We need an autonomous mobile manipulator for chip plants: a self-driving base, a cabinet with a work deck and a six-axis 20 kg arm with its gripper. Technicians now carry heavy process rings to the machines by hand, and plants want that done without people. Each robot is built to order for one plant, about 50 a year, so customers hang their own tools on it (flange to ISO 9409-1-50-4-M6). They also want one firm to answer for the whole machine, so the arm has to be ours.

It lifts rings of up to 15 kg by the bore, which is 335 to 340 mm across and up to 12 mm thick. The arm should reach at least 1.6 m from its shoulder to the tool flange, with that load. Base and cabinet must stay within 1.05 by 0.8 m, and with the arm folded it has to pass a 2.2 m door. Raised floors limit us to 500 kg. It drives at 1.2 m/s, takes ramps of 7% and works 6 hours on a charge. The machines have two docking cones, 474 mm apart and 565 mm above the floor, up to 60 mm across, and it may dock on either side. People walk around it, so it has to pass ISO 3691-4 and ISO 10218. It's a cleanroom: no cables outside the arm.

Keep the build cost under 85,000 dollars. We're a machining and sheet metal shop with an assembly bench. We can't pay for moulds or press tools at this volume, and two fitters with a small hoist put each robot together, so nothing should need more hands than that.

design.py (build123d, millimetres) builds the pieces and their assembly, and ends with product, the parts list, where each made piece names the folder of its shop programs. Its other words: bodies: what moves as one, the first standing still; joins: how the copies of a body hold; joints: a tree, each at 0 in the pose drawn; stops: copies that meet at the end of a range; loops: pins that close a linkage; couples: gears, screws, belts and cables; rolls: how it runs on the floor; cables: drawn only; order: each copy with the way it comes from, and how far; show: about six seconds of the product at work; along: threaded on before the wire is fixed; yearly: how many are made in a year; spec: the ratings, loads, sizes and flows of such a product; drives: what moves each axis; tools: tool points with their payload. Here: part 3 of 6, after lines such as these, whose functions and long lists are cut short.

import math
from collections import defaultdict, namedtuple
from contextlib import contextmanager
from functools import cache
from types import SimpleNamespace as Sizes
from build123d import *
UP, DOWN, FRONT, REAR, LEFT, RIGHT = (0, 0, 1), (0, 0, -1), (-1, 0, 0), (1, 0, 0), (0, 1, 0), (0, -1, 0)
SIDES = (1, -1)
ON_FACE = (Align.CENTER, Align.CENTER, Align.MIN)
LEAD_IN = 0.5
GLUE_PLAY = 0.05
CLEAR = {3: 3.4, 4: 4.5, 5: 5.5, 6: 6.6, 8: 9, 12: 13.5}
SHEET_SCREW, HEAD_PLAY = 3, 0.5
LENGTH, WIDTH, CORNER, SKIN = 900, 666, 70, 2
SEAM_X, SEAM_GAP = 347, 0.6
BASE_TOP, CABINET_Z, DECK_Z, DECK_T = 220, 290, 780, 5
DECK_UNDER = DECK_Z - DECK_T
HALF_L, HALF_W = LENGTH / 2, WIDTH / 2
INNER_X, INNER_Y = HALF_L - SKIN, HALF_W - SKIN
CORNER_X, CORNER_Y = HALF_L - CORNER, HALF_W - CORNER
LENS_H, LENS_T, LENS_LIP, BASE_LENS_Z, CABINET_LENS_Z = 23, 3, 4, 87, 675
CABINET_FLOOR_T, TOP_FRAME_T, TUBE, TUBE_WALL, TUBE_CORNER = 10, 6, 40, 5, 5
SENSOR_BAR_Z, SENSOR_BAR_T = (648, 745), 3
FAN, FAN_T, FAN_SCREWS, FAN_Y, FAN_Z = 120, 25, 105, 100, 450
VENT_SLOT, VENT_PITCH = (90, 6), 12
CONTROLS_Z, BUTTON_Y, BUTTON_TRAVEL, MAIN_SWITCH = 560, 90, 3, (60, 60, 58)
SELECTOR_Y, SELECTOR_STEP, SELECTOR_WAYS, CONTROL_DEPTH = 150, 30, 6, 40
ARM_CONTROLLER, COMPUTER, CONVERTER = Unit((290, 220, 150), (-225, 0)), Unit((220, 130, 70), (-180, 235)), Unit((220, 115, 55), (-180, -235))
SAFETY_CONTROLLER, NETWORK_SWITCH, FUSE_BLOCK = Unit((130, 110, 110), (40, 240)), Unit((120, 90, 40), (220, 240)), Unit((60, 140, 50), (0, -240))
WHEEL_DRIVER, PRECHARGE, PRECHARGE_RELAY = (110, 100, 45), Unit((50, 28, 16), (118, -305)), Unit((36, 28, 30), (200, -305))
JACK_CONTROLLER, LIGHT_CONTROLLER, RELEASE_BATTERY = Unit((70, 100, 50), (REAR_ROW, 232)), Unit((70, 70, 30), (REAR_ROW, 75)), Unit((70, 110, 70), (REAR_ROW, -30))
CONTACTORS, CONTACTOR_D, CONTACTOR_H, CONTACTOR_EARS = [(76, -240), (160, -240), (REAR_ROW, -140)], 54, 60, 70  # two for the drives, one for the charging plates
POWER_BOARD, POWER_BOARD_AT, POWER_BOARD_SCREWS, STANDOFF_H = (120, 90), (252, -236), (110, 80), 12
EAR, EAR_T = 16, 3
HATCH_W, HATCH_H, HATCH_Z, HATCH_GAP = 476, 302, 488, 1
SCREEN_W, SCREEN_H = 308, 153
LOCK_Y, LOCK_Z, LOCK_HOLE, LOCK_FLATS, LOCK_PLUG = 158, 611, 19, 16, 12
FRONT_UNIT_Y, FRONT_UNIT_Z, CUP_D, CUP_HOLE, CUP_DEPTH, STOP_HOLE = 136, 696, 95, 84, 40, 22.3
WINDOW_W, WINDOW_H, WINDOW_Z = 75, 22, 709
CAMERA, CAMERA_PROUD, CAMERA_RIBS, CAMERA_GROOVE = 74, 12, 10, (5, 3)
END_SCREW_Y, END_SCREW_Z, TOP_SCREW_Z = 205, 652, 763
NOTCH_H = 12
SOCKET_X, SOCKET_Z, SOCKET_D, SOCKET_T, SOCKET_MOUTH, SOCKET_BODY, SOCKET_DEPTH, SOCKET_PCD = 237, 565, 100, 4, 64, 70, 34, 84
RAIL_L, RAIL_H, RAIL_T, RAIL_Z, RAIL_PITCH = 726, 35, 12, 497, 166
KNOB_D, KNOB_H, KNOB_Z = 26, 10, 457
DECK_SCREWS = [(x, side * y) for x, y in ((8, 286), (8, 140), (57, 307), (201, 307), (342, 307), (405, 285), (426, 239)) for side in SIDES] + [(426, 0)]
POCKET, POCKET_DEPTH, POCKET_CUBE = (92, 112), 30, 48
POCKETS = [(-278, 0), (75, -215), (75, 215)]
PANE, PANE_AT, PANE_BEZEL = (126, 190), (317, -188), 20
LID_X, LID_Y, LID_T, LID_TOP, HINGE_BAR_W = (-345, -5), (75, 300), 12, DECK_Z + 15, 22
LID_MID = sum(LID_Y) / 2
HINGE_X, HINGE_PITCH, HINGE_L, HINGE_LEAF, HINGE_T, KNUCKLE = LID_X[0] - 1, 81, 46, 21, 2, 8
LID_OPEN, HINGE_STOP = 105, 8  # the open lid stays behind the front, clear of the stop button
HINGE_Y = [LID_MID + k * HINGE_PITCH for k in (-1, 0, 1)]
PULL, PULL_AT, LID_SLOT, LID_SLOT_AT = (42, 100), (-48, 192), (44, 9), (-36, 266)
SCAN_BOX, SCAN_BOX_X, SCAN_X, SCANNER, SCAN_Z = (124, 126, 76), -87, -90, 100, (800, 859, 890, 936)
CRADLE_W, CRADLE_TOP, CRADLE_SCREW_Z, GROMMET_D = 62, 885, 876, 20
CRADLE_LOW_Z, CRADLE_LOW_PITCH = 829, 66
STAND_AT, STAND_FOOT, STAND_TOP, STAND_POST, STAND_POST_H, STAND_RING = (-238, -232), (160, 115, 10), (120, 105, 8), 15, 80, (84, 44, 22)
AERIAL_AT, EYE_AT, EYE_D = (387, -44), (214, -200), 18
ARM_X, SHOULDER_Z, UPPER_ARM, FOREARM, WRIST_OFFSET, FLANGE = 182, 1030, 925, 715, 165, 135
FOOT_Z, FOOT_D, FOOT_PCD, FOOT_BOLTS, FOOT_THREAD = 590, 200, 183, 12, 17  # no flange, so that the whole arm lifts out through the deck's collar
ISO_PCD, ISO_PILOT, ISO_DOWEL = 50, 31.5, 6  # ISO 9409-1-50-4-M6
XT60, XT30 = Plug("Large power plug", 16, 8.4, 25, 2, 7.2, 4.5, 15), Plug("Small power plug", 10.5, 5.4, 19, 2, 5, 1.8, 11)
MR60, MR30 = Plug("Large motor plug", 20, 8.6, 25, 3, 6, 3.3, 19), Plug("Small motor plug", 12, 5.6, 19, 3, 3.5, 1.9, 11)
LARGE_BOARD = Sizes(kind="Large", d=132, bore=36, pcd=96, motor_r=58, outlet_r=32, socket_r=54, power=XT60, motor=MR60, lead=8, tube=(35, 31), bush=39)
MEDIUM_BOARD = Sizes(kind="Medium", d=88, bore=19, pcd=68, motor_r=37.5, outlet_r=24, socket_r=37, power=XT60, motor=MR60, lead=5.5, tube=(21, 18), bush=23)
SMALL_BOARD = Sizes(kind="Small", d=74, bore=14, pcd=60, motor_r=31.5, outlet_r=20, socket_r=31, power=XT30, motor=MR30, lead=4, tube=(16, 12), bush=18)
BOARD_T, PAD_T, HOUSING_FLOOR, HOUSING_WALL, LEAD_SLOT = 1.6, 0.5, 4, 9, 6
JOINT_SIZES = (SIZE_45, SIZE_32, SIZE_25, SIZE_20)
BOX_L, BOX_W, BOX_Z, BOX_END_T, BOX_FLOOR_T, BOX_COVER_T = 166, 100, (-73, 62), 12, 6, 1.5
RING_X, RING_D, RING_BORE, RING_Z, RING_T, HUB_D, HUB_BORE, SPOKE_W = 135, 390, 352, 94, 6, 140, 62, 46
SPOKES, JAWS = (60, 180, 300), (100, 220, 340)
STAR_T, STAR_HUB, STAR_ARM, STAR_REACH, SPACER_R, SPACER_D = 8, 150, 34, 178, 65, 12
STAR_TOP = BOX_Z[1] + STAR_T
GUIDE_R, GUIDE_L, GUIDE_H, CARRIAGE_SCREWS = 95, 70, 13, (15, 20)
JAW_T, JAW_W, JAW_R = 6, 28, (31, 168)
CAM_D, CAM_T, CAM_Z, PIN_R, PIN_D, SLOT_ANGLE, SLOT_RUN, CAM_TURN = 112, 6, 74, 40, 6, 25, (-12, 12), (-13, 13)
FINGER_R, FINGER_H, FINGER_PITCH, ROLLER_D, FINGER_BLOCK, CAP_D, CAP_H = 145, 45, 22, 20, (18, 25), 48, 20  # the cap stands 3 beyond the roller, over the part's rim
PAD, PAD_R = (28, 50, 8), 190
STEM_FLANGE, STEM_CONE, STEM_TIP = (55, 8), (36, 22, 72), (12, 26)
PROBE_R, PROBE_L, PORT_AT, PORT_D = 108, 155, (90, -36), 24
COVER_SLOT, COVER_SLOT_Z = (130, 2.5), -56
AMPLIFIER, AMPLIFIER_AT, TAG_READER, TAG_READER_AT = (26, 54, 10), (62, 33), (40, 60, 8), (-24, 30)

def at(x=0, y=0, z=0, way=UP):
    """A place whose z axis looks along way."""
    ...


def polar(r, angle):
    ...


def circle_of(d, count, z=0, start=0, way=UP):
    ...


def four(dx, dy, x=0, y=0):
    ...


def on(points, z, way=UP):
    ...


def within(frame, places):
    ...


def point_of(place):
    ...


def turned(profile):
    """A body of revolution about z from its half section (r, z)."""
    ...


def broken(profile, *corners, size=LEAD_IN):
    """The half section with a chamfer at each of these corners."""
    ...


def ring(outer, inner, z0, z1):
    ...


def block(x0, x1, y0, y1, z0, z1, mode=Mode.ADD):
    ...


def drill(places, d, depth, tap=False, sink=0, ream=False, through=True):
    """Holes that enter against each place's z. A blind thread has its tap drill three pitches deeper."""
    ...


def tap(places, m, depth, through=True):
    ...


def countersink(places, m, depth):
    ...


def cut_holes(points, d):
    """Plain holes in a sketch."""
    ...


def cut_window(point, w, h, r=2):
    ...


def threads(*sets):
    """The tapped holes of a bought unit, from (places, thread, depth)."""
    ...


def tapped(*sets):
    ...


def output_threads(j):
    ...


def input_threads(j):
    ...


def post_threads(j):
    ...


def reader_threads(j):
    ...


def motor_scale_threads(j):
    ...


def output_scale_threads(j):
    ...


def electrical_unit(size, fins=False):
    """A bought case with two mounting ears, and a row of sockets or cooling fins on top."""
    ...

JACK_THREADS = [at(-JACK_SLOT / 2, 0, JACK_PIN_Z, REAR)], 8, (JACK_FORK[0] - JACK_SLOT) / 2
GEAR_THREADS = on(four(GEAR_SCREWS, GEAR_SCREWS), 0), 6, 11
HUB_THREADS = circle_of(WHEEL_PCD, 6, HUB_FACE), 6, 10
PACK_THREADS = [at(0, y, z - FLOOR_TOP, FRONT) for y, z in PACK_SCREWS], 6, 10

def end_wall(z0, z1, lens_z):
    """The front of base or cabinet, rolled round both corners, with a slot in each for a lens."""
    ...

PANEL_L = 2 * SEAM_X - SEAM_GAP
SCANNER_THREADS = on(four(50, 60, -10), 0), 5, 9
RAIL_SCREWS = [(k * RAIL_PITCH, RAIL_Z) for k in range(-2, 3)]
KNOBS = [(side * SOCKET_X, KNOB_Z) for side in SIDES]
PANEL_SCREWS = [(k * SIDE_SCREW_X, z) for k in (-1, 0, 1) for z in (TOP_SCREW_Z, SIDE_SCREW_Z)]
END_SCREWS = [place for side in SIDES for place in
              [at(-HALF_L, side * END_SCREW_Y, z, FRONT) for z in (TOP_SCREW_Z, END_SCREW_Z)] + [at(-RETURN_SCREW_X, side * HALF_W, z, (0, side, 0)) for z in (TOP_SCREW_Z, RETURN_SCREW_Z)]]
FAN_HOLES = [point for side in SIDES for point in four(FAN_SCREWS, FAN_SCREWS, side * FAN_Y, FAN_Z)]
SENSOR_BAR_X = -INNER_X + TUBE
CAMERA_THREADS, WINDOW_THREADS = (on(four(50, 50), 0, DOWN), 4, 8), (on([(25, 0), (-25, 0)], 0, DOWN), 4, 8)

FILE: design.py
CAMERA_PLACE, WINDOW_PLACE = at(SENSOR_BAR_X, -FRONT_UNIT_Y, FRONT_UNIT_Z, FRONT), at(SENSOR_BAR_X, 0, WINDOW_Z, FRONT)
SENSOR_BAR_SCREWS = within(CAMERA_PLACE, CAMERA_THREADS[0]) + within(WINDOW_PLACE, WINDOW_THREADS[0])


@cache
def make_sensor_bar():
    with BuildPart() as plate:
        with BuildSketch():
            with Locations((0, sum(SENSOR_BAR_Z) / 2)):
                Rectangle(2 * END_SCREW_Y + TUBE - 16, SENSOR_BAR_Z[1] - SENSOR_BAR_Z[0])
            cut_holes([point_of(place)[1:] for place in SENSOR_BAR_SCREWS], CLEAR[4])
            cut_holes([(-FRONT_UNIT_Y, FRONT_UNIT_Z), (0, WINDOW_Z)], 16)
            cut_holes([(FRONT_UNIT_Y, FRONT_UNIT_Z)], CUP_HOLE - 8)
        extrude(amount=SENSOR_BAR_T)
    return plate.part

@cache
def make_depth_camera():
    depth = TUBE + SKIN + CAMERA_PROUD
    with BuildPart() as camera:
        with BuildSketch():
            RectangleRounded(CAMERA, CAMERA, 4)
        extrude(amount=depth)
        with Locations(at(z=depth) * Rot(0, 0, -45)), GridLocations(CAMERA * math.sqrt(2) / CAMERA_RIBS, 0, CAMERA_RIBS - 1, 1):  # ribs run across its face on the slant
            Box(CAMERA_GROOVE[0], 2 * CAMERA, 2 * CAMERA_GROOVE[1], mode=Mode.SUBTRACT)
        tapped(CAMERA_THREADS)
    return camera.part


@cache
def make_optical_port():
    with BuildPart() as sensor:
        with BuildSketch():
            SlotOverall(WINDOW_W, WINDOW_H)
        extrude(amount=TUBE + SKIN + 2)
        tapped(WINDOW_THREADS)
    return sensor.part


def end_cover():
    wall = end_wall(CABINET_Z, DECK_UNDER, CABINET_LENS_Z)
    with BuildPart() as cover:
        add(wall)
        block(-LENGTH, -CORNER_X, CORNER_Y, WIDTH, CABINET_Z - 1, CABINET_Z + NOTCH_H, Mode.SUBTRACT)  # over the corner scanner
        countersink(END_SCREWS, SHEET_SCREW, SKIN)
    return cover.part


@cache
def make_front_cover():
    wall = end_cover()
    with BuildPart() as cover:
        add(wall)
        with BuildSketch(Plane.YZ.offset(-INNER_X)):
            with Locations((0, HATCH_Z)):
                RectangleRounded(HATCH_W, HATCH_H, 3)
            with Locations((FRONT_UNIT_Y, FRONT_UNIT_Z)):
                Circle(CUP_HOLE / 2)
            with Locations((0, WINDOW_Z)):
                SlotOverall(WINDOW_W + 1, WINDOW_H + 1)
            with Locations((-FRONT_UNIT_Y, FRONT_UNIT_Z)):
                RectangleRounded(CAMERA + 1.5, CAMERA + 1.5, 4)
        extrude(amount=-SKIN, mode=Mode.SUBTRACT)
    return cover.part


@cache
def make_rear_cover():  # vents and controls
    wall = end_cover()
    with BuildPart() as cover:
        add(wall)
        with BuildSketch(Plane.YZ.offset(-INNER_X)):
            with Locations(*[(side * FAN_Y, z) for side in SIDES for z in (FAN_Z, CABINET_LENS_Z)]), GridLocations(0, VENT_PITCH, 1, 8):
                SlotOverall(*VENT_SLOT)
            with Locations((0, FAN_Z), *[(y, CONTROLS_Z) for y in (-SELECTOR_Y, -BUTTON_Y, 0, BUTTON_Y, SELECTOR_Y)]):
                Circle(STOP_HOLE / 2)
            with Locations((0, FRONT_UNIT_Z)):
                Circle(CUP_HOLE / 2)
        extrude(amount=-SKIN, mode=Mode.SUBTRACT)
        countersink([at(-HALF_L, y, z, FRONT) for y, z in FAN_HOLES], SHEET_SCREW, SKIN)
    return cover.part


FAN_THREADS = on(four(FAN_SCREWS, FAN_SCREWS), 0, DOWN), SHEET_SCREW, 12


@cache
def make_fan_frame():
    with BuildPart() as frame:
        with BuildSketch():
            RectangleRounded(FAN, FAN, 6)
            Circle(FAN / 2 - 2.2, mode=Mode.SUBTRACT)
        extrude(amount=FAN_T)
        with BuildSketch():
            Circle(21)
            with PolarLocations(FAN / 4 + 2, 4, 45):
                Rectangle(FAN / 2, 4)
        extrude(amount=3.4)
        tapped(FAN_THREADS)
    return frame.part


@cache
def make_fan_rotor():
    with BuildPart() as impeller:
        add(turned(ring(42, 0, 3.5, FAN_T - 1)))
        with Locations((0, 0, 14)), PolarLocations(37, 7):
            Box(36, 26, 1.5, rotation=(35, 0, 0))
    return impeller.part


@cache
def make_hatch():
    with BuildSketch() as flatted:
        Circle(LOCK_HOLE / 2 + 0.1)
        Rectangle(LOCK_FLATS + 0.2, 2 * LOCK_HOLE, mode=Mode.INTERSECT)
    with BuildPart() as door:
        with BuildSketch():
            RectangleRounded(HATCH_W - 2 * HATCH_GAP, HATCH_H - 2 * HATCH_GAP, 2)
            cut_window((0, 0), SCREEN_W + 0.6, SCREEN_H + 0.6, 1)
            with Locations(*[(side * LOCK_Y, LOCK_Z - HATCH_Z) for side in SIDES]):  # two flats keep a lock from turning
                add(flatted.sketch, mode=Mode.SUBTRACT)
        extrude(amount=SKIN)
    return door.part


@cache
def make_hatch_jamb():
    with BuildPart() as strip:
        Box(28, HATCH_H - 20, SKIN, align=ON_FACE)
    return strip.part


@cache
def make_hatch_tongue():
    with BuildPart() as strip:
        Box(HATCH_W - 60, 30, SKIN, align=ON_FACE)
    return strip.part


@cache
def make_touch_screen():
    with BuildPart() as screen:
        with BuildSketch():
            RectangleRounded(SCREEN_W, SCREEN_H, 1)
        extrude(amount=-SKIN)
        with BuildSketch():
            RectangleRounded(SCREEN_W + 24, SCREEN_H + 24, 5)
        extrude(amount=24)
    return screen.part


LOCK_BARREL, LOCK_REACH = 16, 40


@cache
def make_lock_barrel():
    with BuildPart() as barrel:
        add(turned([(LOCK_PLUG / 2, 0.2 - LOCK_BARREL), (LOCK_HOLE / 2, 0.2 - LOCK_BARREL), (LOCK_HOLE / 2, 0), (13, 0), (13, 4), (10, 8), (8, 8), (8, 6), (LOCK_PLUG / 2, 6)]))
        for side in SIDES:
            block(side * LOCK_FLATS / 2, side * LOCK_HOLE, -LOCK_HOLE, LOCK_HOLE, -LOCK_BARREL, 0, Mode.SUBTRACT)
    return barrel.part


@cache
def make_lock_plug():
    with BuildPart() as plug:
        add(turned([(0, -LOCK_BARREL), (LOCK_PLUG / 2 - 0.05, -LOCK_BARREL), (LOCK_PLUG / 2 - 0.05, 6.05), (7.9, 6.05), (7.9, 8), (0, 8)]))
        block(-4, 4, -1.2, 1.2, 2, 8, Mode.SUBTRACT)
    return plug.part


def panel_nut(d, across, z0, z1):
    with BuildPart() as nut:
        with BuildSketch(Plane.XY.offset(z0)):
            RegularPolygon(across / 2, 6, major_radius=False)
            Circle(d / 2, mode=Mode.SUBTRACT)
        extrude(amount=z1 - z0)
    return nut.part


@cache
def make_lock_nut():
    return panel_nut(LOCK_HOLE, 22, -SKIN - 3, -SKIN)


@cache
def make_lock_cam():
    """Cranked forward, so that its tip bears on the inside of the cover."""
    with BuildPart() as cam:
        with BuildSketch(Plane.YZ):
            Polygon((8, -LOCK_BARREL), (-14, -LOCK_BARREL), (-24, -SKIN), (-LOCK_REACH, -SKIN), (-LOCK_REACH, -SKIN - 2), (-25, -SKIN - 2), (-15, -LOCK_BARREL - 2), (8, -LOCK_BARREL - 2), align=None)
        extrude(amount=8, both=True)
    return cam.part


CUP_FLOOR = 3


@cache
def make_stop_cup():
    r, hole = CUP_D / 2, CUP_HOLE / 2 - 0.2
    with BuildPart() as cup:
        add(turned([(STOP_HOLE / 2, -CUP_DEPTH), (33, -CUP_DEPTH), (hole, -6), (hole, 0), (r, 0), (r, 1.5), (r - 2, 3), (hole - 2, 3), (hole - 3, 0), (hole - 3, -6), (30.5, CUP_FLOOR - CUP_DEPTH), (STOP_HOLE / 2, CUP_FLOOR - CUP_DEPTH)]))
    return cup.part


@cache
def make_stop_body():
    with BuildPart() as body:
        add(turned([(0, -24), (11, -24), (11, 0), (14.75, 0), (14.75, 11), (8.1, 11), (8.1, -4), (0, -4)]))
    return body.part


@cache
def make_stop_head():
    with BuildPart() as head:
        add(turned([(0, 1), (8, 1), (8, 20), (20, 22), (20, 32), (16, 37), (0, 39)]))
    return head.part


@cache
def make_stop_nut():
    return panel_nut(22, 27, -CUP_FLOOR - 6, -CUP_FLOOR)


@cache
def make_stop_contacts():
    with BuildPart() as contacts:
        block(-10, 10, -19, 19, -47, -24)
    return contacts.part


@cache
def make_button_body():
    with BuildPart() as body:
        add(turned([(0, -CONTROL_DEPTH), (11, -CONTROL_DEPTH), (11, 0), (14.75, 0), (14.75, 7), (9.1, 7), (9.1, -8), (0, -8)]))
    return body.part


@cache
def make_button_head():
    with BuildPart() as head:
        add(turned(broken(ring(18, 0, BUTTON_TRAVEL - 8, 6), 2)))
    return head.part


@cache
def make_main_switch():
    with BuildPart() as switch:
        with BuildSketch(Plane.XY.offset(-SKIN)):
            RectangleRounded(*MAIN_SWITCH[:2], 8)
        extrude(amount=-MAIN_SWITCH[2])
        add(turned(ring(22, 0, -SKIN, 12)))
        Cylinder(6.05, 24, mode=Mode.SUBTRACT)
    return switch.part


@cache
def make_main_switch_key():
    with BuildPart() as key:
        add(turned(ring(12, 0, -11.9, 16)))
        block(-10, 10, -3, 3, 14, 36)
    return key.part


def panel_unit(bezel, height):
    """A bought unit for a 22 mm hole."""
    return turned(broken([(0, -CONTROL_DEPTH), (11, -CONTROL_DEPTH), (11, 0), (bezel / 2, 0), (bezel / 2, height), (0, height)], 4, size=1))


@cache
def make_joint_selector():  # with a tick for off and for each joint
    with BuildPart() as selector:
        add(panel_unit(36, 7))
        Cylinder(6.05, 24, mode=Mode.SUBTRACT)
        with Locations((0, 0, 7)), PolarLocations(13, SELECTOR_WAYS + 1, 0, SELECTOR_STEP * (SELECTOR_WAYS + 1)):
            Box(5, 0.8, 1, mode=Mode.SUBTRACT)
    return selector.part


@cache
def make_selector_key():
    with BuildPart() as key:
        add(turned(ring(12, 0, -11.9, 10)))
        block(-7, 12, -1.5, 1.5, 9, 30)
    return key.part


@cache
def make_sounder():
    with BuildPart() as sounder:
        add(panel_unit(29.5, 12))
        with Locations((0, 0, 12)), PolarLocations(6, 6):
            Cylinder(1.5, 8, mode=Mode.SUBTRACT)
    return sounder.part


@cache
def make_pendant_socket():  # with the plug that bridges its stop contacts
    with BuildPart() as socket:
        add(panel_unit(29.5, 4))
        add(turned(broken(ring(24, 0, 4, 14), 2, size=1)))
    return socket.part


@cache
def make_side_panel():
    """Comes off over the docking sockets and the stops, which stay on the frame."""
    with BuildPart() as panel:
        with BuildSketch():
            with Locations((0, CABINET_Z)):
                Rectangle(PANEL_L, DECK_UNDER - CABINET_Z, align=(Align.CENTER, Align.MIN))
            cut_holes([(side * SOCKET_X, SOCKET_Z) for side in SIDES], SOCKET_D + 1)
            cut_holes(KNOBS, KNOB_D + 1)
            cut_holes(RAIL_SCREWS, 6)
        extrude(amount=SKIN)
        countersink(on(PANEL_SCREWS, SKIN), SHEET_SCREW, SKIN)
    return panel.part


def socket_cone_profile():
    return broken([(6, -SOCKET_DEPTH), (SOCKET_BODY / 2, -SOCKET_DEPTH), (SOCKET_BODY / 2, -SKIN), (SOCKET_D / 2, -SKIN), (SOCKET_D / 2, SOCKET_T), (SOCKET_MOUTH / 2, SOCKET_T), (6, 6 - SOCKET_DEPTH)], 1, 4)


@cache
def make_docking_socket():
    with BuildPart() as socket:
        add(turned(socket_cone_profile()))
        countersink(circle_of(SOCKET_PCD, 4, SOCKET_T), 5, SOCKET_T + SKIN)
    return socket.part


@cache
def make_side_rail():
    with BuildPart() as rail:
        with BuildSketch(Plane.XZ):
            Polygon((-RAIL_L / 2, 0), (RAIL_L / 2, 0), (RAIL_L / 2, 4), (RAIL_L / 2 - 16, RAIL_T), (16 - RAIL_L / 2, RAIL_T), (-RAIL_L / 2, 4), align=None)
        extrude(amount=RAIL_H / 2, both=True)
        countersink(on([(x, 0) for x, _ in RAIL_SCREWS], RAIL_T), 5, RAIL_T)
    return rail.part


def side_stop_profile():
    return broken([(CLEAR[5] / 2, -SKIN), (KNOB_D / 2, -SKIN), (KNOB_D / 2, KNOB_H), (5, KNOB_H), (5, KNOB_H - 5), (CLEAR[5] / 2, KNOB_H - 5)], 2, size=2)


@cache
def make_side_stop():
    with BuildPart() as stop:
        add(turned(side_stop_profile()))
    return stop.part


@cache
def make_arm_controller():
    return electrical_unit(ARM_CONTROLLER.size, fins=True)


@cache
def make_computer():
    return electrical_unit(COMPUTER.size, fins=True)


@cache
def make_converter():
    return electrical_unit(CONVERTER.size, fins=True)


@cache
def make_safety_controller():
    return electrical_unit(SAFETY_CONTROLLER.size)


@cache
def make_network_switch():
    return electrical_unit(NETWORK_SWITCH.size)


@cache
def make_fuse_block():
    return electrical_unit(FUSE_BLOCK.size)


@cache
def make_precharge_resistor():
    return electrical_unit(PRECHARGE.size)


@cache
def make_precharge_relay():
    return electrical_unit(PRECHARGE_RELAY.size)


@cache
def make_jack_controller():
    return electrical_unit(JACK_CONTROLLER.size)


@cache
def make_light_controller():
    return electrical_unit(LIGHT_CONTROLLER.size)


@cache
def make_release_battery():
    return electrical_unit(RELEASE_BATTERY.size)


@cache
def make_contactor():
    with BuildPart() as relay:
        with BuildSketch():
            SlotCenterToCenter(CONTACTOR_EARS, 16, rotation=90)
        extrude(amount=EAR_T)
        Cylinder(CONTACTOR_D / 2, CONTACTOR_H, align=ON_FACE)
        with Locations((0, 0, CONTACTOR_H)), GridLocations(26, 0, 2, 1):
            Cylinder(6, 10, align=ON_FACE)
        drill(on([(0, side * CONTACTOR_EARS / 2) for side in SIDES], EAR_T), CLEAR[5], EAR_T)
    return relay.part


@cache
def make_power_board():
    with BuildPart() as card:
        with BuildSketch():
            Rectangle(*POWER_BOARD)
            cut_holes(four(*POWER_BOARD_SCREWS), 3.2)
        extrude(amount=BOARD_T)
    return card.part


@cache
def make_board_spacer():
    with BuildPart() as spacer:
        add(turned(ring(6, 3.2, 0, STANDOFF_H)))
    return spacer.part


@cache
def make_corner_scanner():
    with BuildPart() as scanner:
        with BuildSketch():
            RectangleRounded(SCANNER, SCANNER, 22)
        extrude(amount=-28)
        add(turned([(0, -28), (36, -28), (42, -60), (42, -65), (0, -65)]))
        tapped(SCANNER_THREADS)
    return scanner.part


# ---------------------------------------------------------------- Deck

STAND_POSTS = four(STAND_TOP[0] - STAND_POST, STAND_TOP[1] - STAND_POST)
STAND_SCREWS = [(side * (STAND_FOOT[0] / 2 - 9), k * STAND_POSTS[0][1]) for side in SIDES for k in (-1, 0, 1)] + [(side * STAND_POSTS[0][0], 0) for side in SIDES]
STAND_RING_PCD = 68
SCAN_BOX_SCREWS = four(70, 70)
HINGE_SCREWS = [(14, side * 14) for side in SIDES]
HINGE_BAR_X = HINGE_X - 1 - HINGE_BAR_W / 2
HINGE_BAR_SCREWS = [(HINGE_BAR_X, LID_MID + side * HINGE_PITCH / 2) for side in SIDES]
LID_PADS = [(LID_X[1] - 22, LID_MID + side * 98) for side in SIDES]
LID_Z = LID_TOP - LID_T


def deck_half(side):
    with BuildSketch() as outline:
        RectangleRounded(LENGTH, WIDTH, CORNER)
        with Locations((side * (SEAM_GAP - LENGTH) / 2, 0)):
            Rectangle(LENGTH, 2 * WIDTH, mode=Mode.SUBTRACT)
        for point in POCKETS:
            if point[0] * side > 0:
                cut_window(point, *POCKET)
    return outline.sketch


@cache
def make_front_deck():
    outline = deck_half(-1)
    with BuildPart() as deck:
        with BuildSketch():
            add(outline)
            cut_window((-200, LID_MID), 240, 170, 12)  # service opening
            cut_holes([(SCAN_X, 0)], GROMMET_D)
        extrude(amount=DECK_T)
        countersink(on([(-x, y) for x, y in DECK_SCREWS], DECK_T), 4, DECK_T)
        tap(on([(STAND_AT[0] + x, STAND_AT[1] + y) for x, y in STAND_SCREWS] + [(SCAN_BOX_X + x, y) for x, y in SCAN_BOX_SCREWS] + HINGE_BAR_SCREWS, DECK_T), 5, DECK_T)
    return deck.part


@cache
def make_rear_deck():
    outline = deck_half(1)
    with BuildPart() as deck:
        with BuildSketch():
            add(outline)
            cut_holes([(ARM_X, 0)], FOOT_D + 7.3)
            cut_window(PANE_AT, PANE[0] + 0.6, PANE[1] + 0.6, 1)
            cut_holes([AERIAL_AT], 16.3)
            cut_holes([EYE_AT], EYE_D - 3.8)
        extrude(amount=DECK_T)
        countersink(on(DECK_SCREWS, DECK_T), 4, DECK_T)
    return deck.part


DECK_CAMERA_THREADS = on([(16, 0), (-16, 0)], 0, DOWN), 3, 8


@cache
def make_deck_pocket():
    """A white tray under the deck, which spreads the camera's light."""
    with BuildPart() as tray:
        with BuildSketch():
            RectangleRounded(POCKET[0] + 6, POCKET[1] + 6, 5)
        extrude(amount=-POCKET_DEPTH - 3)
        with BuildSketch():
            RectangleRounded(POCKET[0] + 20, POCKET[1] + 20, 8)
        extrude(amount=-3)
        chamfer(tray.faces().sort_by(Axis.Z)[0].edges(), 1)
        with BuildSketch():
            RectangleRounded(*POCKET, 2)
        extrude(amount=-POCKET_DEPTH, mode=Mode.SUBTRACT)
        with BuildSketch():
            Circle(5)
            with Locations(*[point_of(place)[:2] for place in DECK_CAMERA_THREADS[0]]):
                Circle(CLEAR[3] / 2)
        extrude(amount=-2 * POCKET_DEPTH, mode=Mode.SUBTRACT)
    return tray.part


@cache
def make_deck_camera():
    with BuildPart() as camera:
        Box(POCKET_CUBE, POCKET_CUBE, POCKET_DEPTH - 2, align=ON_FACE)
        with Locations((0, 0, POCKET_DEPTH - 2)):
            Cylinder(5, 2, mode=Mode.SUBTRACT)
        tapped(DECK_CAMERA_THREADS)
    return camera.part


@cache
def make_deck_display():
    with BuildPart() as pane:
        with BuildSketch():
            RectangleRounded(*PANE, 1)
        extrude(amount=DECK_T - 1)
        with BuildSketch(Plane.XY.offset(DECK_T - 1)):
            RectangleRounded(PANE[0] - 2 * PANE_BEZEL, PANE[1] - 2 * PANE_BEZEL, 1)
        extrude(amount=-3, mode=Mode.SUBTRACT)
        with BuildSketch():
            RectangleRounded(PANE[0] + 14, PANE[1] + 6, 44)
        extrude(amount=-16)
    return pane.part


@cache
def make_deck_eye():
    with BuildPart() as eye:
        add(turned([(0, -24), (EYE_D / 2 - 2, -24), (EYE_D / 2 - 2, 0), (EYE_D / 2, 0), (EYE_D / 2, 1), (EYE_D / 2 - 3, 2.5), (0, 2.5)]))
    return eye.part


@cache
def make_aerial():
    with BuildPart() as mast:
        add(turned([(0, -16), (8, -16), (8, 0), (23.5, 0), (23.5, 33), (22, 35), (12.5, 35), (12.5, 139), (10.5, 141), (9, 139), (0, 139)]))
    return mast.part


@cache
def make_aerial_nut():
    return panel_nut(16, 22, -DECK_T - 5, -DECK_T)


@cache
def make_grommet():
    with BuildPart() as bush:
        add(turned([(7, -DECK_T - 2), (GROMMET_D / 2 - 0.5, -DECK_T - 2), (GROMMET_D / 2 + 0.7, -DECK_T), (GROMMET_D / 2, -DECK_T), (GROMMET_D / 2, 0), (GROMMET_D / 2 + 2, 0), (GROMMET_D / 2 + 2, 1.5), (7, 1.5)]))
    return bush.part


@cache
def make_deck_lid():
    with BuildPart() as lid:
        with BuildSketch():
            with Locations((sum(LID_X) / 2, LID_MID)):
                RectangleRounded(LID_X[1] - LID_X[0], LID_Y[1] - LID_Y[0], 3)
            cut_window(PULL_AT, PULL[0] - 5.6, PULL[1] - 5.6, 3)
            with Locations(LID_SLOT_AT):
                SlotOverall(*LID_SLOT, mode=Mode.SUBTRACT)
        extrude(amount=LID_T)
        tap(on([(HINGE_X + x, y0 + y) for y0 in HINGE_Y for x, y in HINGE_SCREWS], LID_T), SHEET_SCREW, LID_T)
    return lid.part


@cache
def make_hinge_bar():
    with BuildPart() as bar:
        block(HINGE_BAR_X - HINGE_BAR_W / 2, HINGE_BAR_X + HINGE_BAR_W / 2, *LID_Y, 0, LID_TOP - DECK_Z)
        tap(on([(HINGE_X - x, y0 + y) for y0 in HINGE_Y for x, y in HINGE_SCREWS], LID_TOP - DECK_Z), SHEET_SCREW, LID_TOP - DECK_Z)
        countersink(on(HINGE_BAR_SCREWS, LID_TOP - DECK_Z), 5, LID_TOP - DECK_Z)
    return bar.part


def hinge_leaf(side):
    """The fixed leaf (-1) has the two outer knuckles and the pin; a heel on the other's knuckle stops on it."""
    with BuildPart() as leaf:
        block(side * (KNUCKLE / 2 + 0.2), side * HINGE_LEAF, -HINGE_L / 2, HINGE_L / 2, 0, HINGE_T)
        for y, length in ((0, HINGE_L / 2 - 0.4),) if side > 0 else ((u * HINGE_L * 3 / 8, HINGE_L / 4) for u in SIDES):
            block(0, side * KNUCKLE, y - length / 2, y + length / 2, 0, HINGE_T)
            with Locations(at(0, y, KNUCKLE / 2 + 0.1, LEFT)):
                Cylinder(KNUCKLE / 2, length)
        if side > 0:
            with Locations(Pos(0, 0, KNUCKLE / 2 + 0.1) * Rot(0, LID_OPEN, 0)):
                block(-HINGE_STOP, 0, 2 - HINGE_L / 4, HINGE_L / 4 - 2, HINGE_T - KNUCKLE / 2 - 0.1, HINGE_T)
        with Locations(at(0, 0, KNUCKLE / 2 + 0.1, LEFT)):
            Cylinder(2 if side > 0 else 1.95, HINGE_L, mode=Mode.SUBTRACT if side > 0 else Mode.ADD)
        countersink(on([(side * x, y) for x, y in HINGE_SCREWS], HINGE_T), SHEET_SCREW, HINGE_T)
    return leaf.part


@cache
def make_fixed_hinge_leaf():
    return hinge_leaf(-1)


@cache
def make_lid_hinge_leaf():
    return hinge_leaf(1)


@cache
def make_lid_pull():
    with BuildPart() as pull:
        with BuildSketch():
            RectangleRounded(*PULL, 4)
        extrude(amount=1)
        with BuildSketch():
            RectangleRounded(PULL[0] - 6, PULL[1] - 6, 3)
        extrude(amount=1 - LID_T)
        with BuildSketch(Plane.XY.offset(1)):
            RectangleRounded(PULL[0] - 16, PULL[1] - 12, 3)
        extrude(amount=2 - LID_T, mode=Mode.SUBTRACT)
    return pull.part


@cache
def make_lid_pad():
    with BuildPart() as pad:
        Cylinder(5, LID_Z - DECK_Z, align=ON_FACE)
    return pad.part


def channel(width, height, length):
    """A U of sheet along x, open upward."""
    with BuildPart() as u:
        with BuildSketch(Plane.YZ):
            with Locations((0, height)):
                RectangleRounded(width, 2 * height, 2 * SKIN)
                RectangleRounded(width - 2 * SKIN, 2 * (height - SKIN), SKIN, mode=Mode.SUBTRACT)
        extrude(amount=length / 2, both=True)
        block(-length, length, -width, width, height, 3 * height, Mode.SUBTRACT)
    return u.part


@cache
def make_scanner_box():
    u = channel(SCAN_BOX[0], SCAN_BOX[2], SCAN_BOX[1])
    with BuildPart() as box:
        add(u)
        with Locations(*SCAN_BOX_SCREWS):
            Cylinder(CLEAR[5] / 2, 4 * SKIN, mode=Mode.SUBTRACT)
        Cylinder(14, 4 * SKIN, mode=Mode.SUBTRACT)
    return box.part


CRADLE_SCREWS = [at(SCAN_X - 9 + u * 22, side * SCAN_BOX[1] / 2, CRADLE_SCREW_Z, (0, side, 0)) for side in SIDES for u in SIDES]
CRADLE_PLACE = at(SCAN_BOX_X, 0, DECK_Z + SKIN)
CRADLE_LOW_SCREWS = [at(SCAN_BOX_X + u * CRADLE_LOW_PITCH / 2, side * SCAN_BOX[1] / 2, CRADLE_LOW_Z, (0, side, 0)) for side in SIDES for u in SIDES]
SCANNER_HOUSING_THREADS = [place * Pos(0, 0, -SKIN) for place in CRADLE_LOW_SCREWS], SHEET_SCREW, 9
DECK_SCANNER_THREADS = [place * Pos(0, 0, -SKIN) for place in CRADLE_SCREWS], 4, 8
CAP_THREADS = [at(SCAN_X + SCANNER / 2, side * 16, CRADLE_SCREW_Z, REAR) for side in SIDES], 4, 8


@cache
def make_scanner_cradle():
    height, length, tab = CRADLE_TOP - DECK_Z - SKIN, SCAN_BOX[0] - 4 * SKIN - 0.6, SCAN_X - 9 - SCAN_BOX_X
    u = channel(SCAN_BOX[1], height, length)
    with BuildPart() as cradle:
        add(u)
        for side in SIDES:
            block(tab + side * CRADLE_W / 2, side * length, -WIDTH, WIDTH, SCAN_BOX[2] - SKIN, height + 1, Mode.SUBTRACT)
        with Locations(*SCAN_BOX_SCREWS):
            Cylinder(CLEAR[5] / 2, 4 * SKIN, mode=Mode.SUBTRACT)
        Cylinder(14, 4 * SKIN, mode=Mode.SUBTRACT)
        with Locations(*within(CRADLE_PLACE.inverse(), CRADLE_SCREWS)):
            Cylinder(CLEAR[4] / 2, 4 * SKIN, mode=Mode.SUBTRACT)
        countersink(within(CRADLE_PLACE.inverse(), CRADLE_LOW_SCREWS), SHEET_SCREW, SKIN)
    return cradle.part


@cache
def make_deck_scanner_housing():
    with BuildPart() as housing:
        with BuildSketch(Plane.XY.offset(SCAN_Z[0])):
            with Locations((SCAN_X, 0)):
                RectangleRounded(SCANNER + 2, SCANNER + 8, 12)
        extrude(amount=SCAN_Z[1] - SCAN_Z[0])
        with Locations(*SCANNER_HOUSING_THREADS[0]):
            Cylinder(5, 10, align=(Align.CENTER, Align.CENTER, Align.MAX))
        tapped(SCANNER_HOUSING_THREADS)
    return housing.part


@cache
def make_deck_scanner_optics():
    with BuildPart() as optics:
        with BuildSketch(Plane.XY.offset(SCAN_Z[1])):
            with Locations((SCAN_X, 0)):
                RectangleRounded(SCANNER, SCANNER + 6, 12)
        extrude(amount=SCAN_Z[2] - SCAN_Z[1])
        block(SCAN_X - 37, SCAN_X + 19, SKIN - SCAN_BOX[1] / 2, SCAN_BOX[1] / 2 - SKIN, CRADLE_SCREW_Z - 8, CRADLE_SCREW_Z + 8)
        add(Pos(SCAN_X - 9, 0) * turned([(0, SCAN_Z[2]), (32, SCAN_Z[2]), (33, SCAN_Z[2] + 10), (41, SCAN_Z[3] - 3), (41, SCAN_Z[3]), (0, SCAN_Z[3])]))
        tapped(DECK_SCANNER_THREADS, CAP_THREADS)
    return optics.part


@cache
def make_scanner_cap():
    back, top, low, width = SCAN_X + SCANNER / 2, SCAN_Z[3] + 0.5, CRADLE_SCREW_Z - 10, CRADLE_W
    with BuildPart() as cap:
        with BuildSketch(Plane.XZ) as side:
            Polygon((back, low), (back + SKIN, low), (back + SKIN, top + SKIN), (SCAN_X, top + SKIN), (SCAN_X, top), (back, top), align=None)
            fillet(side.vertices().sort_by_distance((back + SKIN, top + SKIN, 0))[0], 2 * SKIN)
            fillet(side.vertices().sort_by_distance((back, top, 0))[0], SKIN)
        extrude(amount=width / 2, both=True)
        with Locations((SCAN_X - 9, 0, top)):
            Cylinder(46, SKIN, align=ON_FACE)
        with Locations(*CAP_THREADS[0]):
            Cylinder(CLEAR[4] / 2, 4 * SKIN, mode=Mode.SUBTRACT)
    return cap.part


@cache
def make_stand_foot():
    with BuildPart() as plate:
        with BuildSketch():
            RectangleRounded(*STAND_FOOT[:2], 4)
            cut_window((0, 0), 70, 56, 5)
        extrude(amount=STAND_FOOT[2])
        countersink(on(STAND_SCREWS, STAND_FOOT[2]), 5, STAND_FOOT[2])
        countersink(on(STAND_POSTS, 0, DOWN), 5, STAND_FOOT[2])
    return plate.part


@cache
def make_stand_post():
    with BuildPart() as post:
        Box(STAND_POST, STAND_POST, STAND_POST_H, align=ON_FACE)
        tap([at(z=STAND_POST_H), at(way=DOWN)], 5, 14, through=False)
    return post.part


@cache
def make_stand_top():
    with BuildPart() as plate:
        with BuildSketch():
            RectangleRounded(*STAND_TOP[:2], 2)
            cut_holes([(0, 0)], STAND_RING[1])
        extrude(amount=STAND_TOP[2])
        countersink(on(STAND_POSTS, STAND_TOP[2]), 5, STAND_TOP[2])
        tap(circle_of(STAND_RING_PCD, 4, STAND_TOP[2]), 4, STAND_TOP[2])
    return plate.part


def stand_ring_profile():
    """Its cone takes the tool's stem."""
    return broken([(STEM_CONE[0] / 2 - 2, 0), (STAND_RING[0] / 2, 0), (STAND_RING[0] / 2, STAND_RING[2]), (STAND_RING[1] / 2, STAND_RING[2]), (STEM_CONE[0] / 2, STAND_RING[2] - 4)], 2, size=1)


@cache
def make_stand_ring():
    with BuildPart() as seat:
        add(turned(stand_ring_profile()))
        countersink(circle_of(STAND_RING_PCD, 4, STAND_RING[2]), 4, STAND_RING[2])
    return seat.part


# ---------------------------------------------------------------- Tool

BOX_H, BOX_MID = BOX_Z[1] - BOX_Z[0], sum(BOX_Z) / 2
BOX_ENDS = (0, BOX_L - BOX_END_T)
EDGE_SCREW_Y, COVER_SCREW_Z = 34, (BOX_Z[0] + 22, BOX_Z[1] - 22)
EDGE_SCREWS = [(x + BOX_END_T / 2, side * EDGE_SCREW_Y) for x in BOX_ENDS for side in SIDES]
BOX_COVER_SCREWS = [(x + BOX_END_T / 2, z) for x in BOX_ENDS for z in COVER_SCREW_Z]
RING_AXIS = Pos(RING_X, 0)
JAW_FRAMES = [RING_AXIS * Rot(0, 0, angle) for angle in JAWS]
GUIDE_SCREWS = [(GUIDE_R + side * 25, 0) for side in SIDES]
SPACERS = [polar(SPACER_R, angle) for angle in SPOKES]
FINGER_SCREWS = [(FINGER_R + side * FINGER_PITCH / 2, 0) for side in SIDES]
PAD_SCREWS = [(PAD_R - 5, side * 16) for side in SIDES]
GRIP_THREADS = circle_of(28, 4, 0, 45), 3, 7
CARRIAGE_THREADS = on(four(*CARRIAGE_SCREWS, GUIDE_R), GUIDE_H), 3, 4.6
STEM_PCD, GRIP_SHAFT, GRIP_FLAT, GRIP_BOSS, PILOT_NECK, PILOT_BORE = 44, 8, 7, 22, 24, 20


def box_end(flange):
    """An end plate of the tool's box, tapped in its edges; x across, y up."""
    with BuildPart() as plate:
        block(-BOX_W / 2, BOX_W / 2, *BOX_Z, 0, BOX_END_T)
        tap([at(side * EDGE_SCREW_Y, z, BOX_END_T / 2, way) for side in SIDES for z, way in zip(BOX_Z, (RIGHT, LEFT))], 5, 11, through=False)
        tap([at(side * BOX_W / 2, z, BOX_END_T / 2, (side, 0, 0)) for side in SIDES for z in COVER_SCREW_Z], 3, 8, through=False)
        if flange:  # ISO 9409-1-50-4-M6
            drill(circle_of(ISO_PCD, 4, BOX_END_T, 45), CLEAR[6], BOX_END_T)
            drill([at(0, ISO_PCD / 2, BOX_END_T)], ISO_DOWEL + 0.05, BOX_END_T)
            drill([at(z=BOX_END_T)], PILOT_NECK, BOX_END_T, ream=True)
        else:
            drill([at(*TAG_READER_AT, BOX_END_T)], 6, BOX_END_T)
    return plate.part


def pilot_profile():
    head, neck = ISO_PILOT / 2 - 0.02, (PILOT_NECK - GLUE_PLAY) / 2
    return broken([(PILOT_BORE / 2, -5), (head, -5), (head, 0), (neck, 0), (neck, 10), (PILOT_BORE / 2, 10)], 0, 1, 4, 5)


@cache
def make_pilot_bush():  # centres the tool in the ISO 9409 bore
    with BuildPart() as bush:
        add(turned(pilot_profile()))
    return bush.part


@cache
def make_tool_adapter():
    return box_end(True)


@cache
def make_tool_end_plate():
    return box_end(False)


@cache
def make_tool_floor():
    with BuildPart() as plate:
        block(0, BOX_L, -BOX_W / 2, BOX_W / 2, 0, BOX_FLOOR_T)
        countersink(on(EDGE_SCREWS, 0, DOWN), 5, BOX_FLOOR_T)
        tap(within(RING_AXIS, circle_of(STEM_PCD, 3, 0, 60, DOWN)), 4, BOX_FLOOR_T)
    return plate.part


def tool_cover(front):
    with BuildPart() as sheet:
        with BuildSketch():
            with Locations((BOX_L / 2, BOX_MID)):
                RectangleRounded(BOX_L, BOX_H - 1, 2)
            cut_holes(BOX_COVER_SCREWS, CLEAR[3])
            if front:
                cut_holes([PORT_AT], PORT_D + 0.3)
                cut_holes([AMPLIFIER_AT], 22)
                with Locations((BOX_L / 2, COVER_SLOT_Z)):
                    SlotOverall(*COVER_SLOT, mode=Mode.SUBTRACT)
        extrude(amount=BOX_COVER_T)
    return sheet.part


@cache
def make_tool_front_cover():
    return tool_cover(True)


@cache
def make_tool_back_cover():
    return tool_cover(False)

@cache
def make_jaw_carrier():
    """Roof of the box, with an arm for each jaw's guide."""
    with BuildPart() as star:
        with BuildSketch():
            with Locations((BOX_L / 2, 0)):
                Rectangle(BOX_L, BOX_W)
            with Locations(RING_AXIS):
                Circle(STAR_HUB / 2)
            with Locations(*JAW_FRAMES):
                Rectangle(STAR_REACH, STAR_ARM, align=(Align.MIN, Align.CENTER))
            cut_holes([(RING_X, 0)], GRIP_BOSS + 0.2)
        extrude(amount=STAR_T)
        countersink(on(EDGE_SCREWS, STAR_T), 5, STAR_T)
        countersink(within(RING_AXIS * Pos(0, 0, STAR_T), GRIP_THREADS[0]), 3, STAR_T)
        tap([frame * place for frame in JAW_FRAMES for place in on(GUIDE_SCREWS, STAR_T)], 3, STAR_T)
        tap(within(RING_AXIS, on(SPACERS, STAR_T)), 5, STAR_T)
        tap([JAW_FRAMES[1] * at(PROBE_R, 0, STAR_T)], 4, STAR_T)
    return star.part


@cache
def make_grip_motor():
    with BuildPart() as motor:
        add(turned([(0, -112), (17.9, -112), (17.9, -39.5), (18, -39.5), (18, 0), (GRIP_BOSS / 2, 0), (GRIP_BOSS / 2, 2.5), (GRIP_SHAFT / 2 + 0.05, 2.5), (GRIP_SHAFT / 2 + 0.05, -10), (0, -10)]))
        tapped(GRIP_THREADS)
    return motor.part


@cache
def make_grip_motor_shaft():
    with BuildPart() as shaft:
        add(turned(broken(ring(GRIP_SHAFT, 0, -9.9, 20), 2)))
        block(GRIP_FLAT - GRIP_SHAFT / 2, GRIP_SHAFT, -GRIP_SHAFT, GRIP_SHAFT, CAM_Z - BOX_Z[1], 21, Mode.SUBTRACT)
    return shaft.part


def cam_slots():
    """Each slot's two ends."""
    along = Vector(*polar(1, 90 - SLOT_ANGLE))
    return [[tuple((Vector(PIN_R, 0) + along * run).rotate(Axis.Z, angle))[:2] for run in SLOT_RUN] for angle in JAWS]


@cache
def make_grip_cam():
    with BuildPart() as cam:
        with BuildSketch():
            Circle(CAM_D / 2)
        extrude(amount=CAM_T)
        with BuildSketch():
            Circle(GRIP_SHAFT / 2 + 0.05)
            with Locations((GRIP_FLAT - GRIP_SHAFT / 2 + 0.05, 0)):
                Rectangle(GRIP_SHAFT, GRIP_SHAFT, align=(Align.MIN, Align.CENTER), mode=Mode.SUBTRACT)
            for start, end in cam_slots():
                SlotCenterPoint(tuple((p + q) / 2 for p, q in zip(start, end)), end, PIN_D + 0.1)
        extrude(amount=CAM_T, mode=Mode.SUBTRACT)
    return cam.part


@cache
def make_guide_rail():
    with BuildPart() as rail:
        block(GUIDE_R - GUIDE_L / 2, GUIDE_R + GUIDE_L / 2, -6, 6, 0, 8)
        for side in SIDES:
            block(0, STAR_REACH, side * 5, side * 7, 4.5, 6.5, Mode.SUBTRACT)
        drill(on(GUIDE_SCREWS, 8), 3.5, 8)
        drill(on(GUIDE_SCREWS, 8), 6, 4.5, through=False)
    return rail.part


@cache
def make_guide_carriage():
    with BuildPart() as carriage:
        block(GUIDE_R - 17, GUIDE_R + 17, -13.5, 13.5, 3, GUIDE_H)
        block(0, STAR_REACH, -6.05, 6.05, 0, 8.05, Mode.SUBTRACT)
        for side in SIDES:
            block(GUIDE_R - 17, GUIDE_R + 17, side * 5.05, side * 7, 4.55, 6.45)
        tapped(CARRIAGE_THREADS)
    return carriage.part


@cache
def make_jaw():
    with BuildPart() as jaw:
        with BuildSketch() as outline:
            Polygon((JAW_R[0], -8), (GUIDE_R - 20, -JAW_W / 2), (JAW_R[1], -JAW_W / 2), (JAW_R[1], JAW_W / 2), (GUIDE_R - 20, JAW_W / 2), (JAW_R[0], 8), align=None)
            fillet(outline.vertices(), 4)
        extrude(amount=JAW_T)
        countersink(on(four(*CARRIAGE_SCREWS, GUIDE_R), JAW_T), 3, JAW_T)
        countersink(on(FINGER_SCREWS, 0, DOWN), 4, JAW_T)
        drill([at(PIN_R, 0, JAW_T)], PIN_D - 0.02, JAW_T, ream=True)
    return jaw.part


@cache
def make_finger_block():
    with BuildPart() as post:
        Box(*FINGER_BLOCK, FINGER_H, align=ON_FACE)
        drill([at(z=FINGER_H)], 5, FINGER_H)
    return post.part


def finger_roller_profile():
    return broken(ring(ROLLER_D, 5, 0, FINGER_H), 1, 2)


@cache
def make_finger_roller():
    with BuildPart() as roller:
        add(turned(finger_roller_profile()))
    return roller.part


def finger_cap_profile():
    return [(0, 0), (CAP_D / 2 - LEAD_IN, 0), (CAP_D / 2, LEAD_IN), (CAP_D / 2, 9), (5, CAP_H), (0, CAP_H)]


@cache
def make_finger_cap():
    with BuildPart() as cap:
        add(turned(finger_cap_profile()))
        tap(on([(side * FINGER_PITCH / 2, 0) for side in SIDES], 0, DOWN), 4, 9.6, through=False)
    return cap.part


def ring_spacer_profile():
    return broken(ring(SPACER_D, CLEAR[5], 0, RING_Z - STAR_TOP), 1, 2)


@cache
def make_ring_spacer():
    with BuildPart() as spacer:
        add(turned(ring_spacer_profile()))
    return spacer.part


@cache
def make_tool_ring():
    with BuildPart() as wheel:
        with BuildSketch():
            Circle(RING_D / 2)
            Circle(HUB_BORE / 2, mode=Mode.SUBTRACT)
        extrude(amount=RING_T)
        with BuildSketch() as windows:
            Circle(RING_BORE / 2)
            Circle(HUB_D / 2, mode=Mode.SUBTRACT)
            with Locations(*[Rot(0, 0, angle) for angle in SPOKES]):
                Rectangle(RING_D, SPOKE_W, align=(Align.MIN, Align.CENTER), mode=Mode.SUBTRACT)
            fillet(windows.vertices(), 8)
        extrude(amount=RING_T, mode=Mode.SUBTRACT)
        countersink(on(SPACERS, RING_T), 5, RING_T)
        tap([Rot(0, 0, angle) * place for angle in JAWS for place in on(PAD_SCREWS, RING_T)], 4, RING_T)
    return wheel.part


@cache
def make_rest_pad():
    with BuildPart() as pad:
        with BuildSketch():
            with Locations((PAD_R, 0)):
                RectangleRounded(*PAD[:2], 3)
        extrude(amount=PAD[2])
        countersink(on(PAD_SCREWS, PAD[2]), 4, PAD[2])
    return pad.part


def stem_profile():
    flange, cone, tip = -STEM_FLANGE[1], -STEM_FLANGE[1] - STEM_CONE[2], -STEM_FLANGE[1] - STEM_CONE[2] - STEM_TIP[1]
    return [(0, 0), (STEM_FLANGE[0] / 2, 0), (STEM_FLANGE[0] / 2, flange), (STEM_CONE[0] / 2 - 1, flange), (STEM_CONE[1] / 2, cone), (STEM_TIP[0] / 2, cone), (STEM_TIP[0] / 2, tip + 3), (STEM_TIP[0] / 2 - 3, tip), (0, tip)]


@cache
def make_tool_stem():
    with BuildPart() as stem:
        add(turned(stem_profile()))
        drill(circle_of(STEM_PCD, 3, 0, 60), CLEAR[4], STEM_FLANGE[1])
    return stem.part


@cache
def make_probe():
    with BuildPart() as stylus:
        add(turned([(0, 7), (2, 7), (2, 0), (4, 0), (4, -8), (2, -10), (2, 42 - PROBE_L), (5, 30 - PROBE_L), (5.5, 10 - PROBE_L), (4, 8 - PROBE_L), (5, -PROBE_L), (0, -PROBE_L)]))
    return stylus.part


@cache
def make_tool_camera():
    head = panel_nut(10, 32, 0, 8)
    with BuildPart() as camera:
        add(head)
        add(turned([(0, -26), (PORT_D / 2, -26), (PORT_D / 2, 8), (14, 8), (14, 30), (11, 30), (11, 28), (0, 28)]))
    return camera.part


@cache
def make_tool_camera_nut():
    return panel_nut(PORT_D, 30, -BOX_COVER_T - 4, -BOX_COVER_T)


@cache
def make_tool_amplifier():
    with BuildPart() as module:
        Box(*AMPLIFIER, align=ON_FACE)
        with Locations((0, 0, AMPLIFIER[2])):
            Box(4, AMPLIFIER[1], 6, mode=Mode.SUBTRACT)
    return module.part


@cache
def make_tag_reader():
    with BuildPart() as reader:
        with BuildSketch():
            RectangleRounded(*TAG_READER[:2], 3)
        extrude(amount=TAG_READER[2])
    return reader.part


# ---------------------------------------------------------------- Pieces

ALLOY, STRONG_ALLOY, SHEET_ALLOY, CAST_ALLOY = "aluminium 6061-T6", "aluminium 7075-T6", "aluminium 5052-H32", "aluminium A356"
STEEL, SHEET_STEEL, STAINLESS, ACETAL = "mild steel S235", "steel DC01", "stainless steel 304", "acetal (POM)"
BLUE, WHITE, DECK_GREY, FRAME_GREY, SILVER = "#12418c paint", "#fafafa paint", "#d2d2d4 paint", "#3c3f43 paint", "aluminium"
BLACK, BLACK_PAINT = "black plastic", "#1b1b1d paint"
PIECES = {}


def made(material, finish, *names):
    PIECES.update({name: {"folder": name.lower().replace(" ", "_"), "material": material, "finish": finish} for name in names})


def bought(what, *parts):
    """A bought unit from its parts: name, material, finish, grams and threads."""
    for name, material, finish, grams, *tapped_holes in parts:
        PIECES[name] = {"bought": what, "material": material, "finish": finish, "grams": grams, **({"threads": tapped_holes[0]} if tapped_holes else {})}


def thread(male, d, pitch, z0, z1):
    return [{"male": male, "d": d, "pitch": pitch, "from": [0, 0, z0], "to": [0, 0, z1]}]


made(STEEL, FRAME_GREY, "Chassis floor", "Chassis wall", "Cross wall", "Chassis post", "Skirt lug", "Outrigger", "Castor pad", "Stop pin", "Chassis top", "Latch bracket", "Bay post", "Bay door",
     "Cabinet floor", "Ballast plate", "Right upright", "Left upright", "Hanger", "Arm leg", "Arm plate", "Dock plate", "Top frame", "Sensor bar")
made("structural steel S355", FRAME_GREY, "Cross shaft")
made(SHEET_STEEL, BLUE, "Front skirt", "Rear skirt", "Side skirt")
made(SHEET_ALLOY, BLUE, "Base lid")
made(SHEET_STEEL, WHITE, "Front cover", "Rear cover")
made(SHEET_ALLOY, WHITE, "Side panel")
made(SHEET_STEEL, WHITE, "Hatch", "Hatch jamb", "Hatch tongue")
made(ALLOY, DECK_GREY, "Front deck", "Rear deck", "Deck lid", "Hinge bar")
made(ALLOY, WHITE, "Side rail")
made(ALLOY, BLACK_PAINT, "Cabinet spacer", "Cable duct", "Tool flange", "Finger cap", "Tool stem")
made(ALLOY, SILVER, "Rocker", "Stand foot", "Stand post", "Stand top", "Arm foot", "Deck collar", "Tool adapter", "Tool end plate", "Tool floor", "Jaw carrier", "Jaw", "Finger block", "Ring spacer", "Tool ring", "Pilot bush")
made(SHEET_ALLOY, SILVER, "Scanner box", "Scanner cradle", "Scanner cap", "Tool front cover", "Tool back cover")
made(CAST_ALLOY, SILVER, "Shoulder", "Upper arm", "Elbow", "Forearm", "Wrist")
made("PA12", SILVER, "Shoulder cover", "Lower arm cover", "Upper arm cover", "Elbow cover", "Forearm cover", "Wrist handle", "Forearm band", "Wrist band")  # silver paint, as on the castings
PIECES["Forearm band"]["flexible"] = PIECES["Wrist band"]["flexible"] = True
made(STAINLESS, "stainless steel", "Shaft cap", "Docking socket", "Side stop", "Grip cam")
made(ACETAL, BLACK, "Charging block", "Stand ring", "Finger roller", "Rest pad")
made("copper", "copper", "Charging plate")
made("PA12", "white plastic", "Corner lens", "Deck pocket")
made("PA12", "#e9a417 paint", "Stop cup")
made("FR4", "green", "Power board")

for board in (LARGE_BOARD, MEDIUM_BOARD, SMALL_BOARD):
    made("FR4", "green", f"{board.kind} drive board")
    made(ALLOY, SILVER, f"{board.kind} encoder housing")
    made("silicone", "grey rubber", f"{board.kind} thermal pad")
    bought(f"polymer plain bush {board.tube[0]} x {board.bush} x {HOUSING_FLOOR}", (f"{board.kind} tube bush", "acetal (POM)", "#54585d plastic", round(board.bush / 40, 1)))

for j in JOINT_SIZES:
    made(ALLOY, SILVER, f"Motor can {j.size}", f"Cable tube {j.size}")
    made(STRONG_ALLOY, SILVER, f"Rotor shaft {j.size}", f"Torque sensor {j.size}")
    bought(f"hollow strain wave reducer size {j.size}, {j.ratio}:1, with crossed roller bearing",
           (f"Reducer housing {j.size}", "steel", "blackened steel", j.grams[0]), (f"Reducer output {j.size}", "steel", "steel", j.grams[1], threads(output_threads(j))),
           (f"Wave generator {j.size}", "steel", "steel", j.grams[2], threads(input_threads(j))))
    bought(f"frameless servo motor {j.motor} x {j.stack}, 48 V, {j.torque} N m, {j.amps} A", (f"Stator {j.size}", "steel", "dark grey paint", j.motor_grams[0]),
           (f"End winding {j.size}", "copper", "copper", j.motor_grams[1] // 2), (f"Rotor {j.size}", "steel", "steel", j.motor_grams[2]))
    bought("thin section ball bearing {} x {} x {}, sealed".format(*j.bearing), (f"Outer ring {j.size}", "steel", "steel", j.small_grams[0]), (f"Inner ring {j.size}", "steel", "steel", j.small_grams[1]))
    bought(f"spring-applied brake 48 V, {j.brake[2]} N m", (f"Brake body {j.size}", "steel", "blackened steel", j.small_grams[2], threads(post_threads(j), reader_threads(j))),
           (f"Brake disc {j.size}", "steel", "steel", j.small_grams[3]))
    bought(f"dual absolute magnetic encoder 3.3 V, 19 bit, with Wiegand turn counter, bores {j.tail - 1} and {j.board.tube[0]}", (f"Encoder reader {j.size}", "aluminium", "green plastic", j.board.pcd // 2),
           (f"Motor scale {j.size}", "steel", "blackened steel", j.tail * 3 // 4, threads(motor_scale_threads(j))),
           (f"Output scale {j.size}", "steel", "blackened steel", j.board.tube[0], threads(output_scale_threads(j))))
    bought(f"axial lip seal NBR, {j.recess} mm", (f"Joint seal {j.size}", "rubber NBR", "black rubber", j.recess // 16))

made(STEEL, FRAME_GREY, "Front jack arm", "Rear jack arm")
bought("electric cylinder with gear motor 48 V 120 W, 40 mm stroke, 20 mm/s, lifts 2 kN, holds 6 kN on its self-locking screw, with rubber foot, home and load switches and hand release",
       ("Jack case", "aluminium", BLACK_PAINT, 1100, threads(JACK_THREADS)), ("Jack ram", "steel", "zinc steel", 600))
bought("controller for four jacks, 48 V 12 A, with 24 V logic, CAN port and safe enable", ("Jack controller", "aluminium", BLACK_PAINT, 450))
bought("foil strain gauge, two grids at 45 degrees, 700 ohm, for aluminium", ("Strain gauge", "polyimide", "#b4652a plastic", 0.02))
bought("bondable terminal for a strain gauge bridge, four pads", ("Gauge terminal", "FR4", "green plastic", 0.1))
for plug, what, grams in ((XT60, "XT60 plug and socket, 60 A", 9), (XT30, "XT30 plug and socket, 30 A", 3), (MR60, "MR60 plug and socket, three poles, 60 A", 12), (MR30, "MR30 plug and socket, three poles, 30 A", 4)):
    bought(f"{what}, with a snap-on angled hood that clamps the wires", (plug.name, "PA6", "#e8c21a plastic", grams))
bought("self-adhesive cable tie mount 12 x 12, with its tie", ("Tie mount", "PA6", "white plastic", 1))
bought("servo motor 48 V 750 W with safety encoder, 20:1 planetary gearbox and 24 V brake with hand release", ("Wheel gear motor", "steel", "black paint", 5600, threads(GEAR_THREADS)), ("Wheel hub", "steel", "steel", 620, threads(HUB_THREADS)))
bought("polyurethane drive wheel 180 x 50, 500 kg", ("Drive wheel", "polyurethane", "#b4652a plastic", 2900))
bought("heavy-duty swivel castor 80 x 32, plate 100 x 85, 250 kg", ("Castor head", "steel", "zinc steel", 460), ("Castor fork", "steel", "zinc steel", 400), ("Castor wheel", "polyurethane", "#b4652a plastic", 340))
bought("flanged plain bush 25 x 30 x 18, sintered bronze", ("Flanged bush", "sintered bronze", "bronze", 34))
bought("LiFePO4 battery pack 51.2 V 30 Ah for parallel use, with protection, fuse, thermistor, charge counter, CAN port and one drawer plug for charge and discharge", ("Battery pack", "steel", "#25282c paint", 15500, threads(PACK_THREADS)))
bought("floating blind-mate drawer socket, two poles 80 V 75 A and four signal pins, touch-proof", ("Pack socket", "PBT-GF30", BLACK, 74), ("Pack contact", "brass", "brass", 8), ("Pack signal pin", "brass", "brass", 0.8))
bought("plug and socket, two poles 80 V 50 A and a pilot, touch-proof", ("Charge plug", "PBT-GF30", BLACK, 110))
bought("crimp cable lug M5", ("Cable lug", "copper", "copper", 6))
PIECES["Stud nut"] = {"bought": "ISO4032 M5", "finish": "zinc steel"}
bought("M8 socket in a block, with its plug, 24 V", ("Bumper socket", "PA6", BLACK, 20))
bought("snap-in flush lever latch 29 x 42, with its own catch and an adjustable pawl", ("Skirt latch", "PA6", "#a3a5a8 plastic", 6), ("Latch lever", "zinc", "chrome", 14), ("Latch pawl", "steel", "zinc steel", 4))
bought("servo driver 48 V 60 A peak with 24 V logic, safe torque off, safe brake output and encoder output", ("Wheel driver", "aluminium", BLACK_PAINT, 650))
bought("rubber safety edge 22 x 15, 24 V, formed to the corners", ("End bumper", "rubber EPDM", "black rubber", 270))
bought("rubber safety edge 22 x 15, 24 V", ("Side bumper", "rubber EPDM", "black rubber", 220))
bought("RGB LED strip 24 V 1.5 W, four cores", ("Status light", "PET", "white plastic", 4))
bought("signal light controller 24 V 20 W, eight RGB outputs and one for a sounder, with CAN port and stop input", ("Light controller", "PC", "#54585d plastic", 140))
bought("panel sounder 22 mm, 24 V 0.5 W, 85 dB", ("Sounder", "PA6", BLACK, 25, thread(True, 22, 1, 0, -20)))
bought("robot controller 48 V, current limit 40 A, with 24 V logic, safe inputs, CAN FD master and braking resistor", ("Arm controller", "steel", "#54585d paint", 7500))
bought("fanless computer 24 V 60 W", ("Computer", "aluminium", BLACK_PAINT, 2200))
bought("DC converter 48 V to 24 V 350 W", ("Converter", "aluminium", SILVER, 1100))
bought("safety controller 24 V 6 W with speed monitor and Ethernet", ("Safety controller", "PC", "#e8c21a plastic", 700))
bought("Ethernet switch, ten ports, four of them powered, with radio, 24 V 8 W", ("Network switch", "steel", "#54585d paint", 450))
bought("fuse block 80 V with plus and minus bars, fuses 100 A, 4 x 40 A, 2 x 15 A and 2 A", ("Fuse block", "PA6", BLACK, 520))
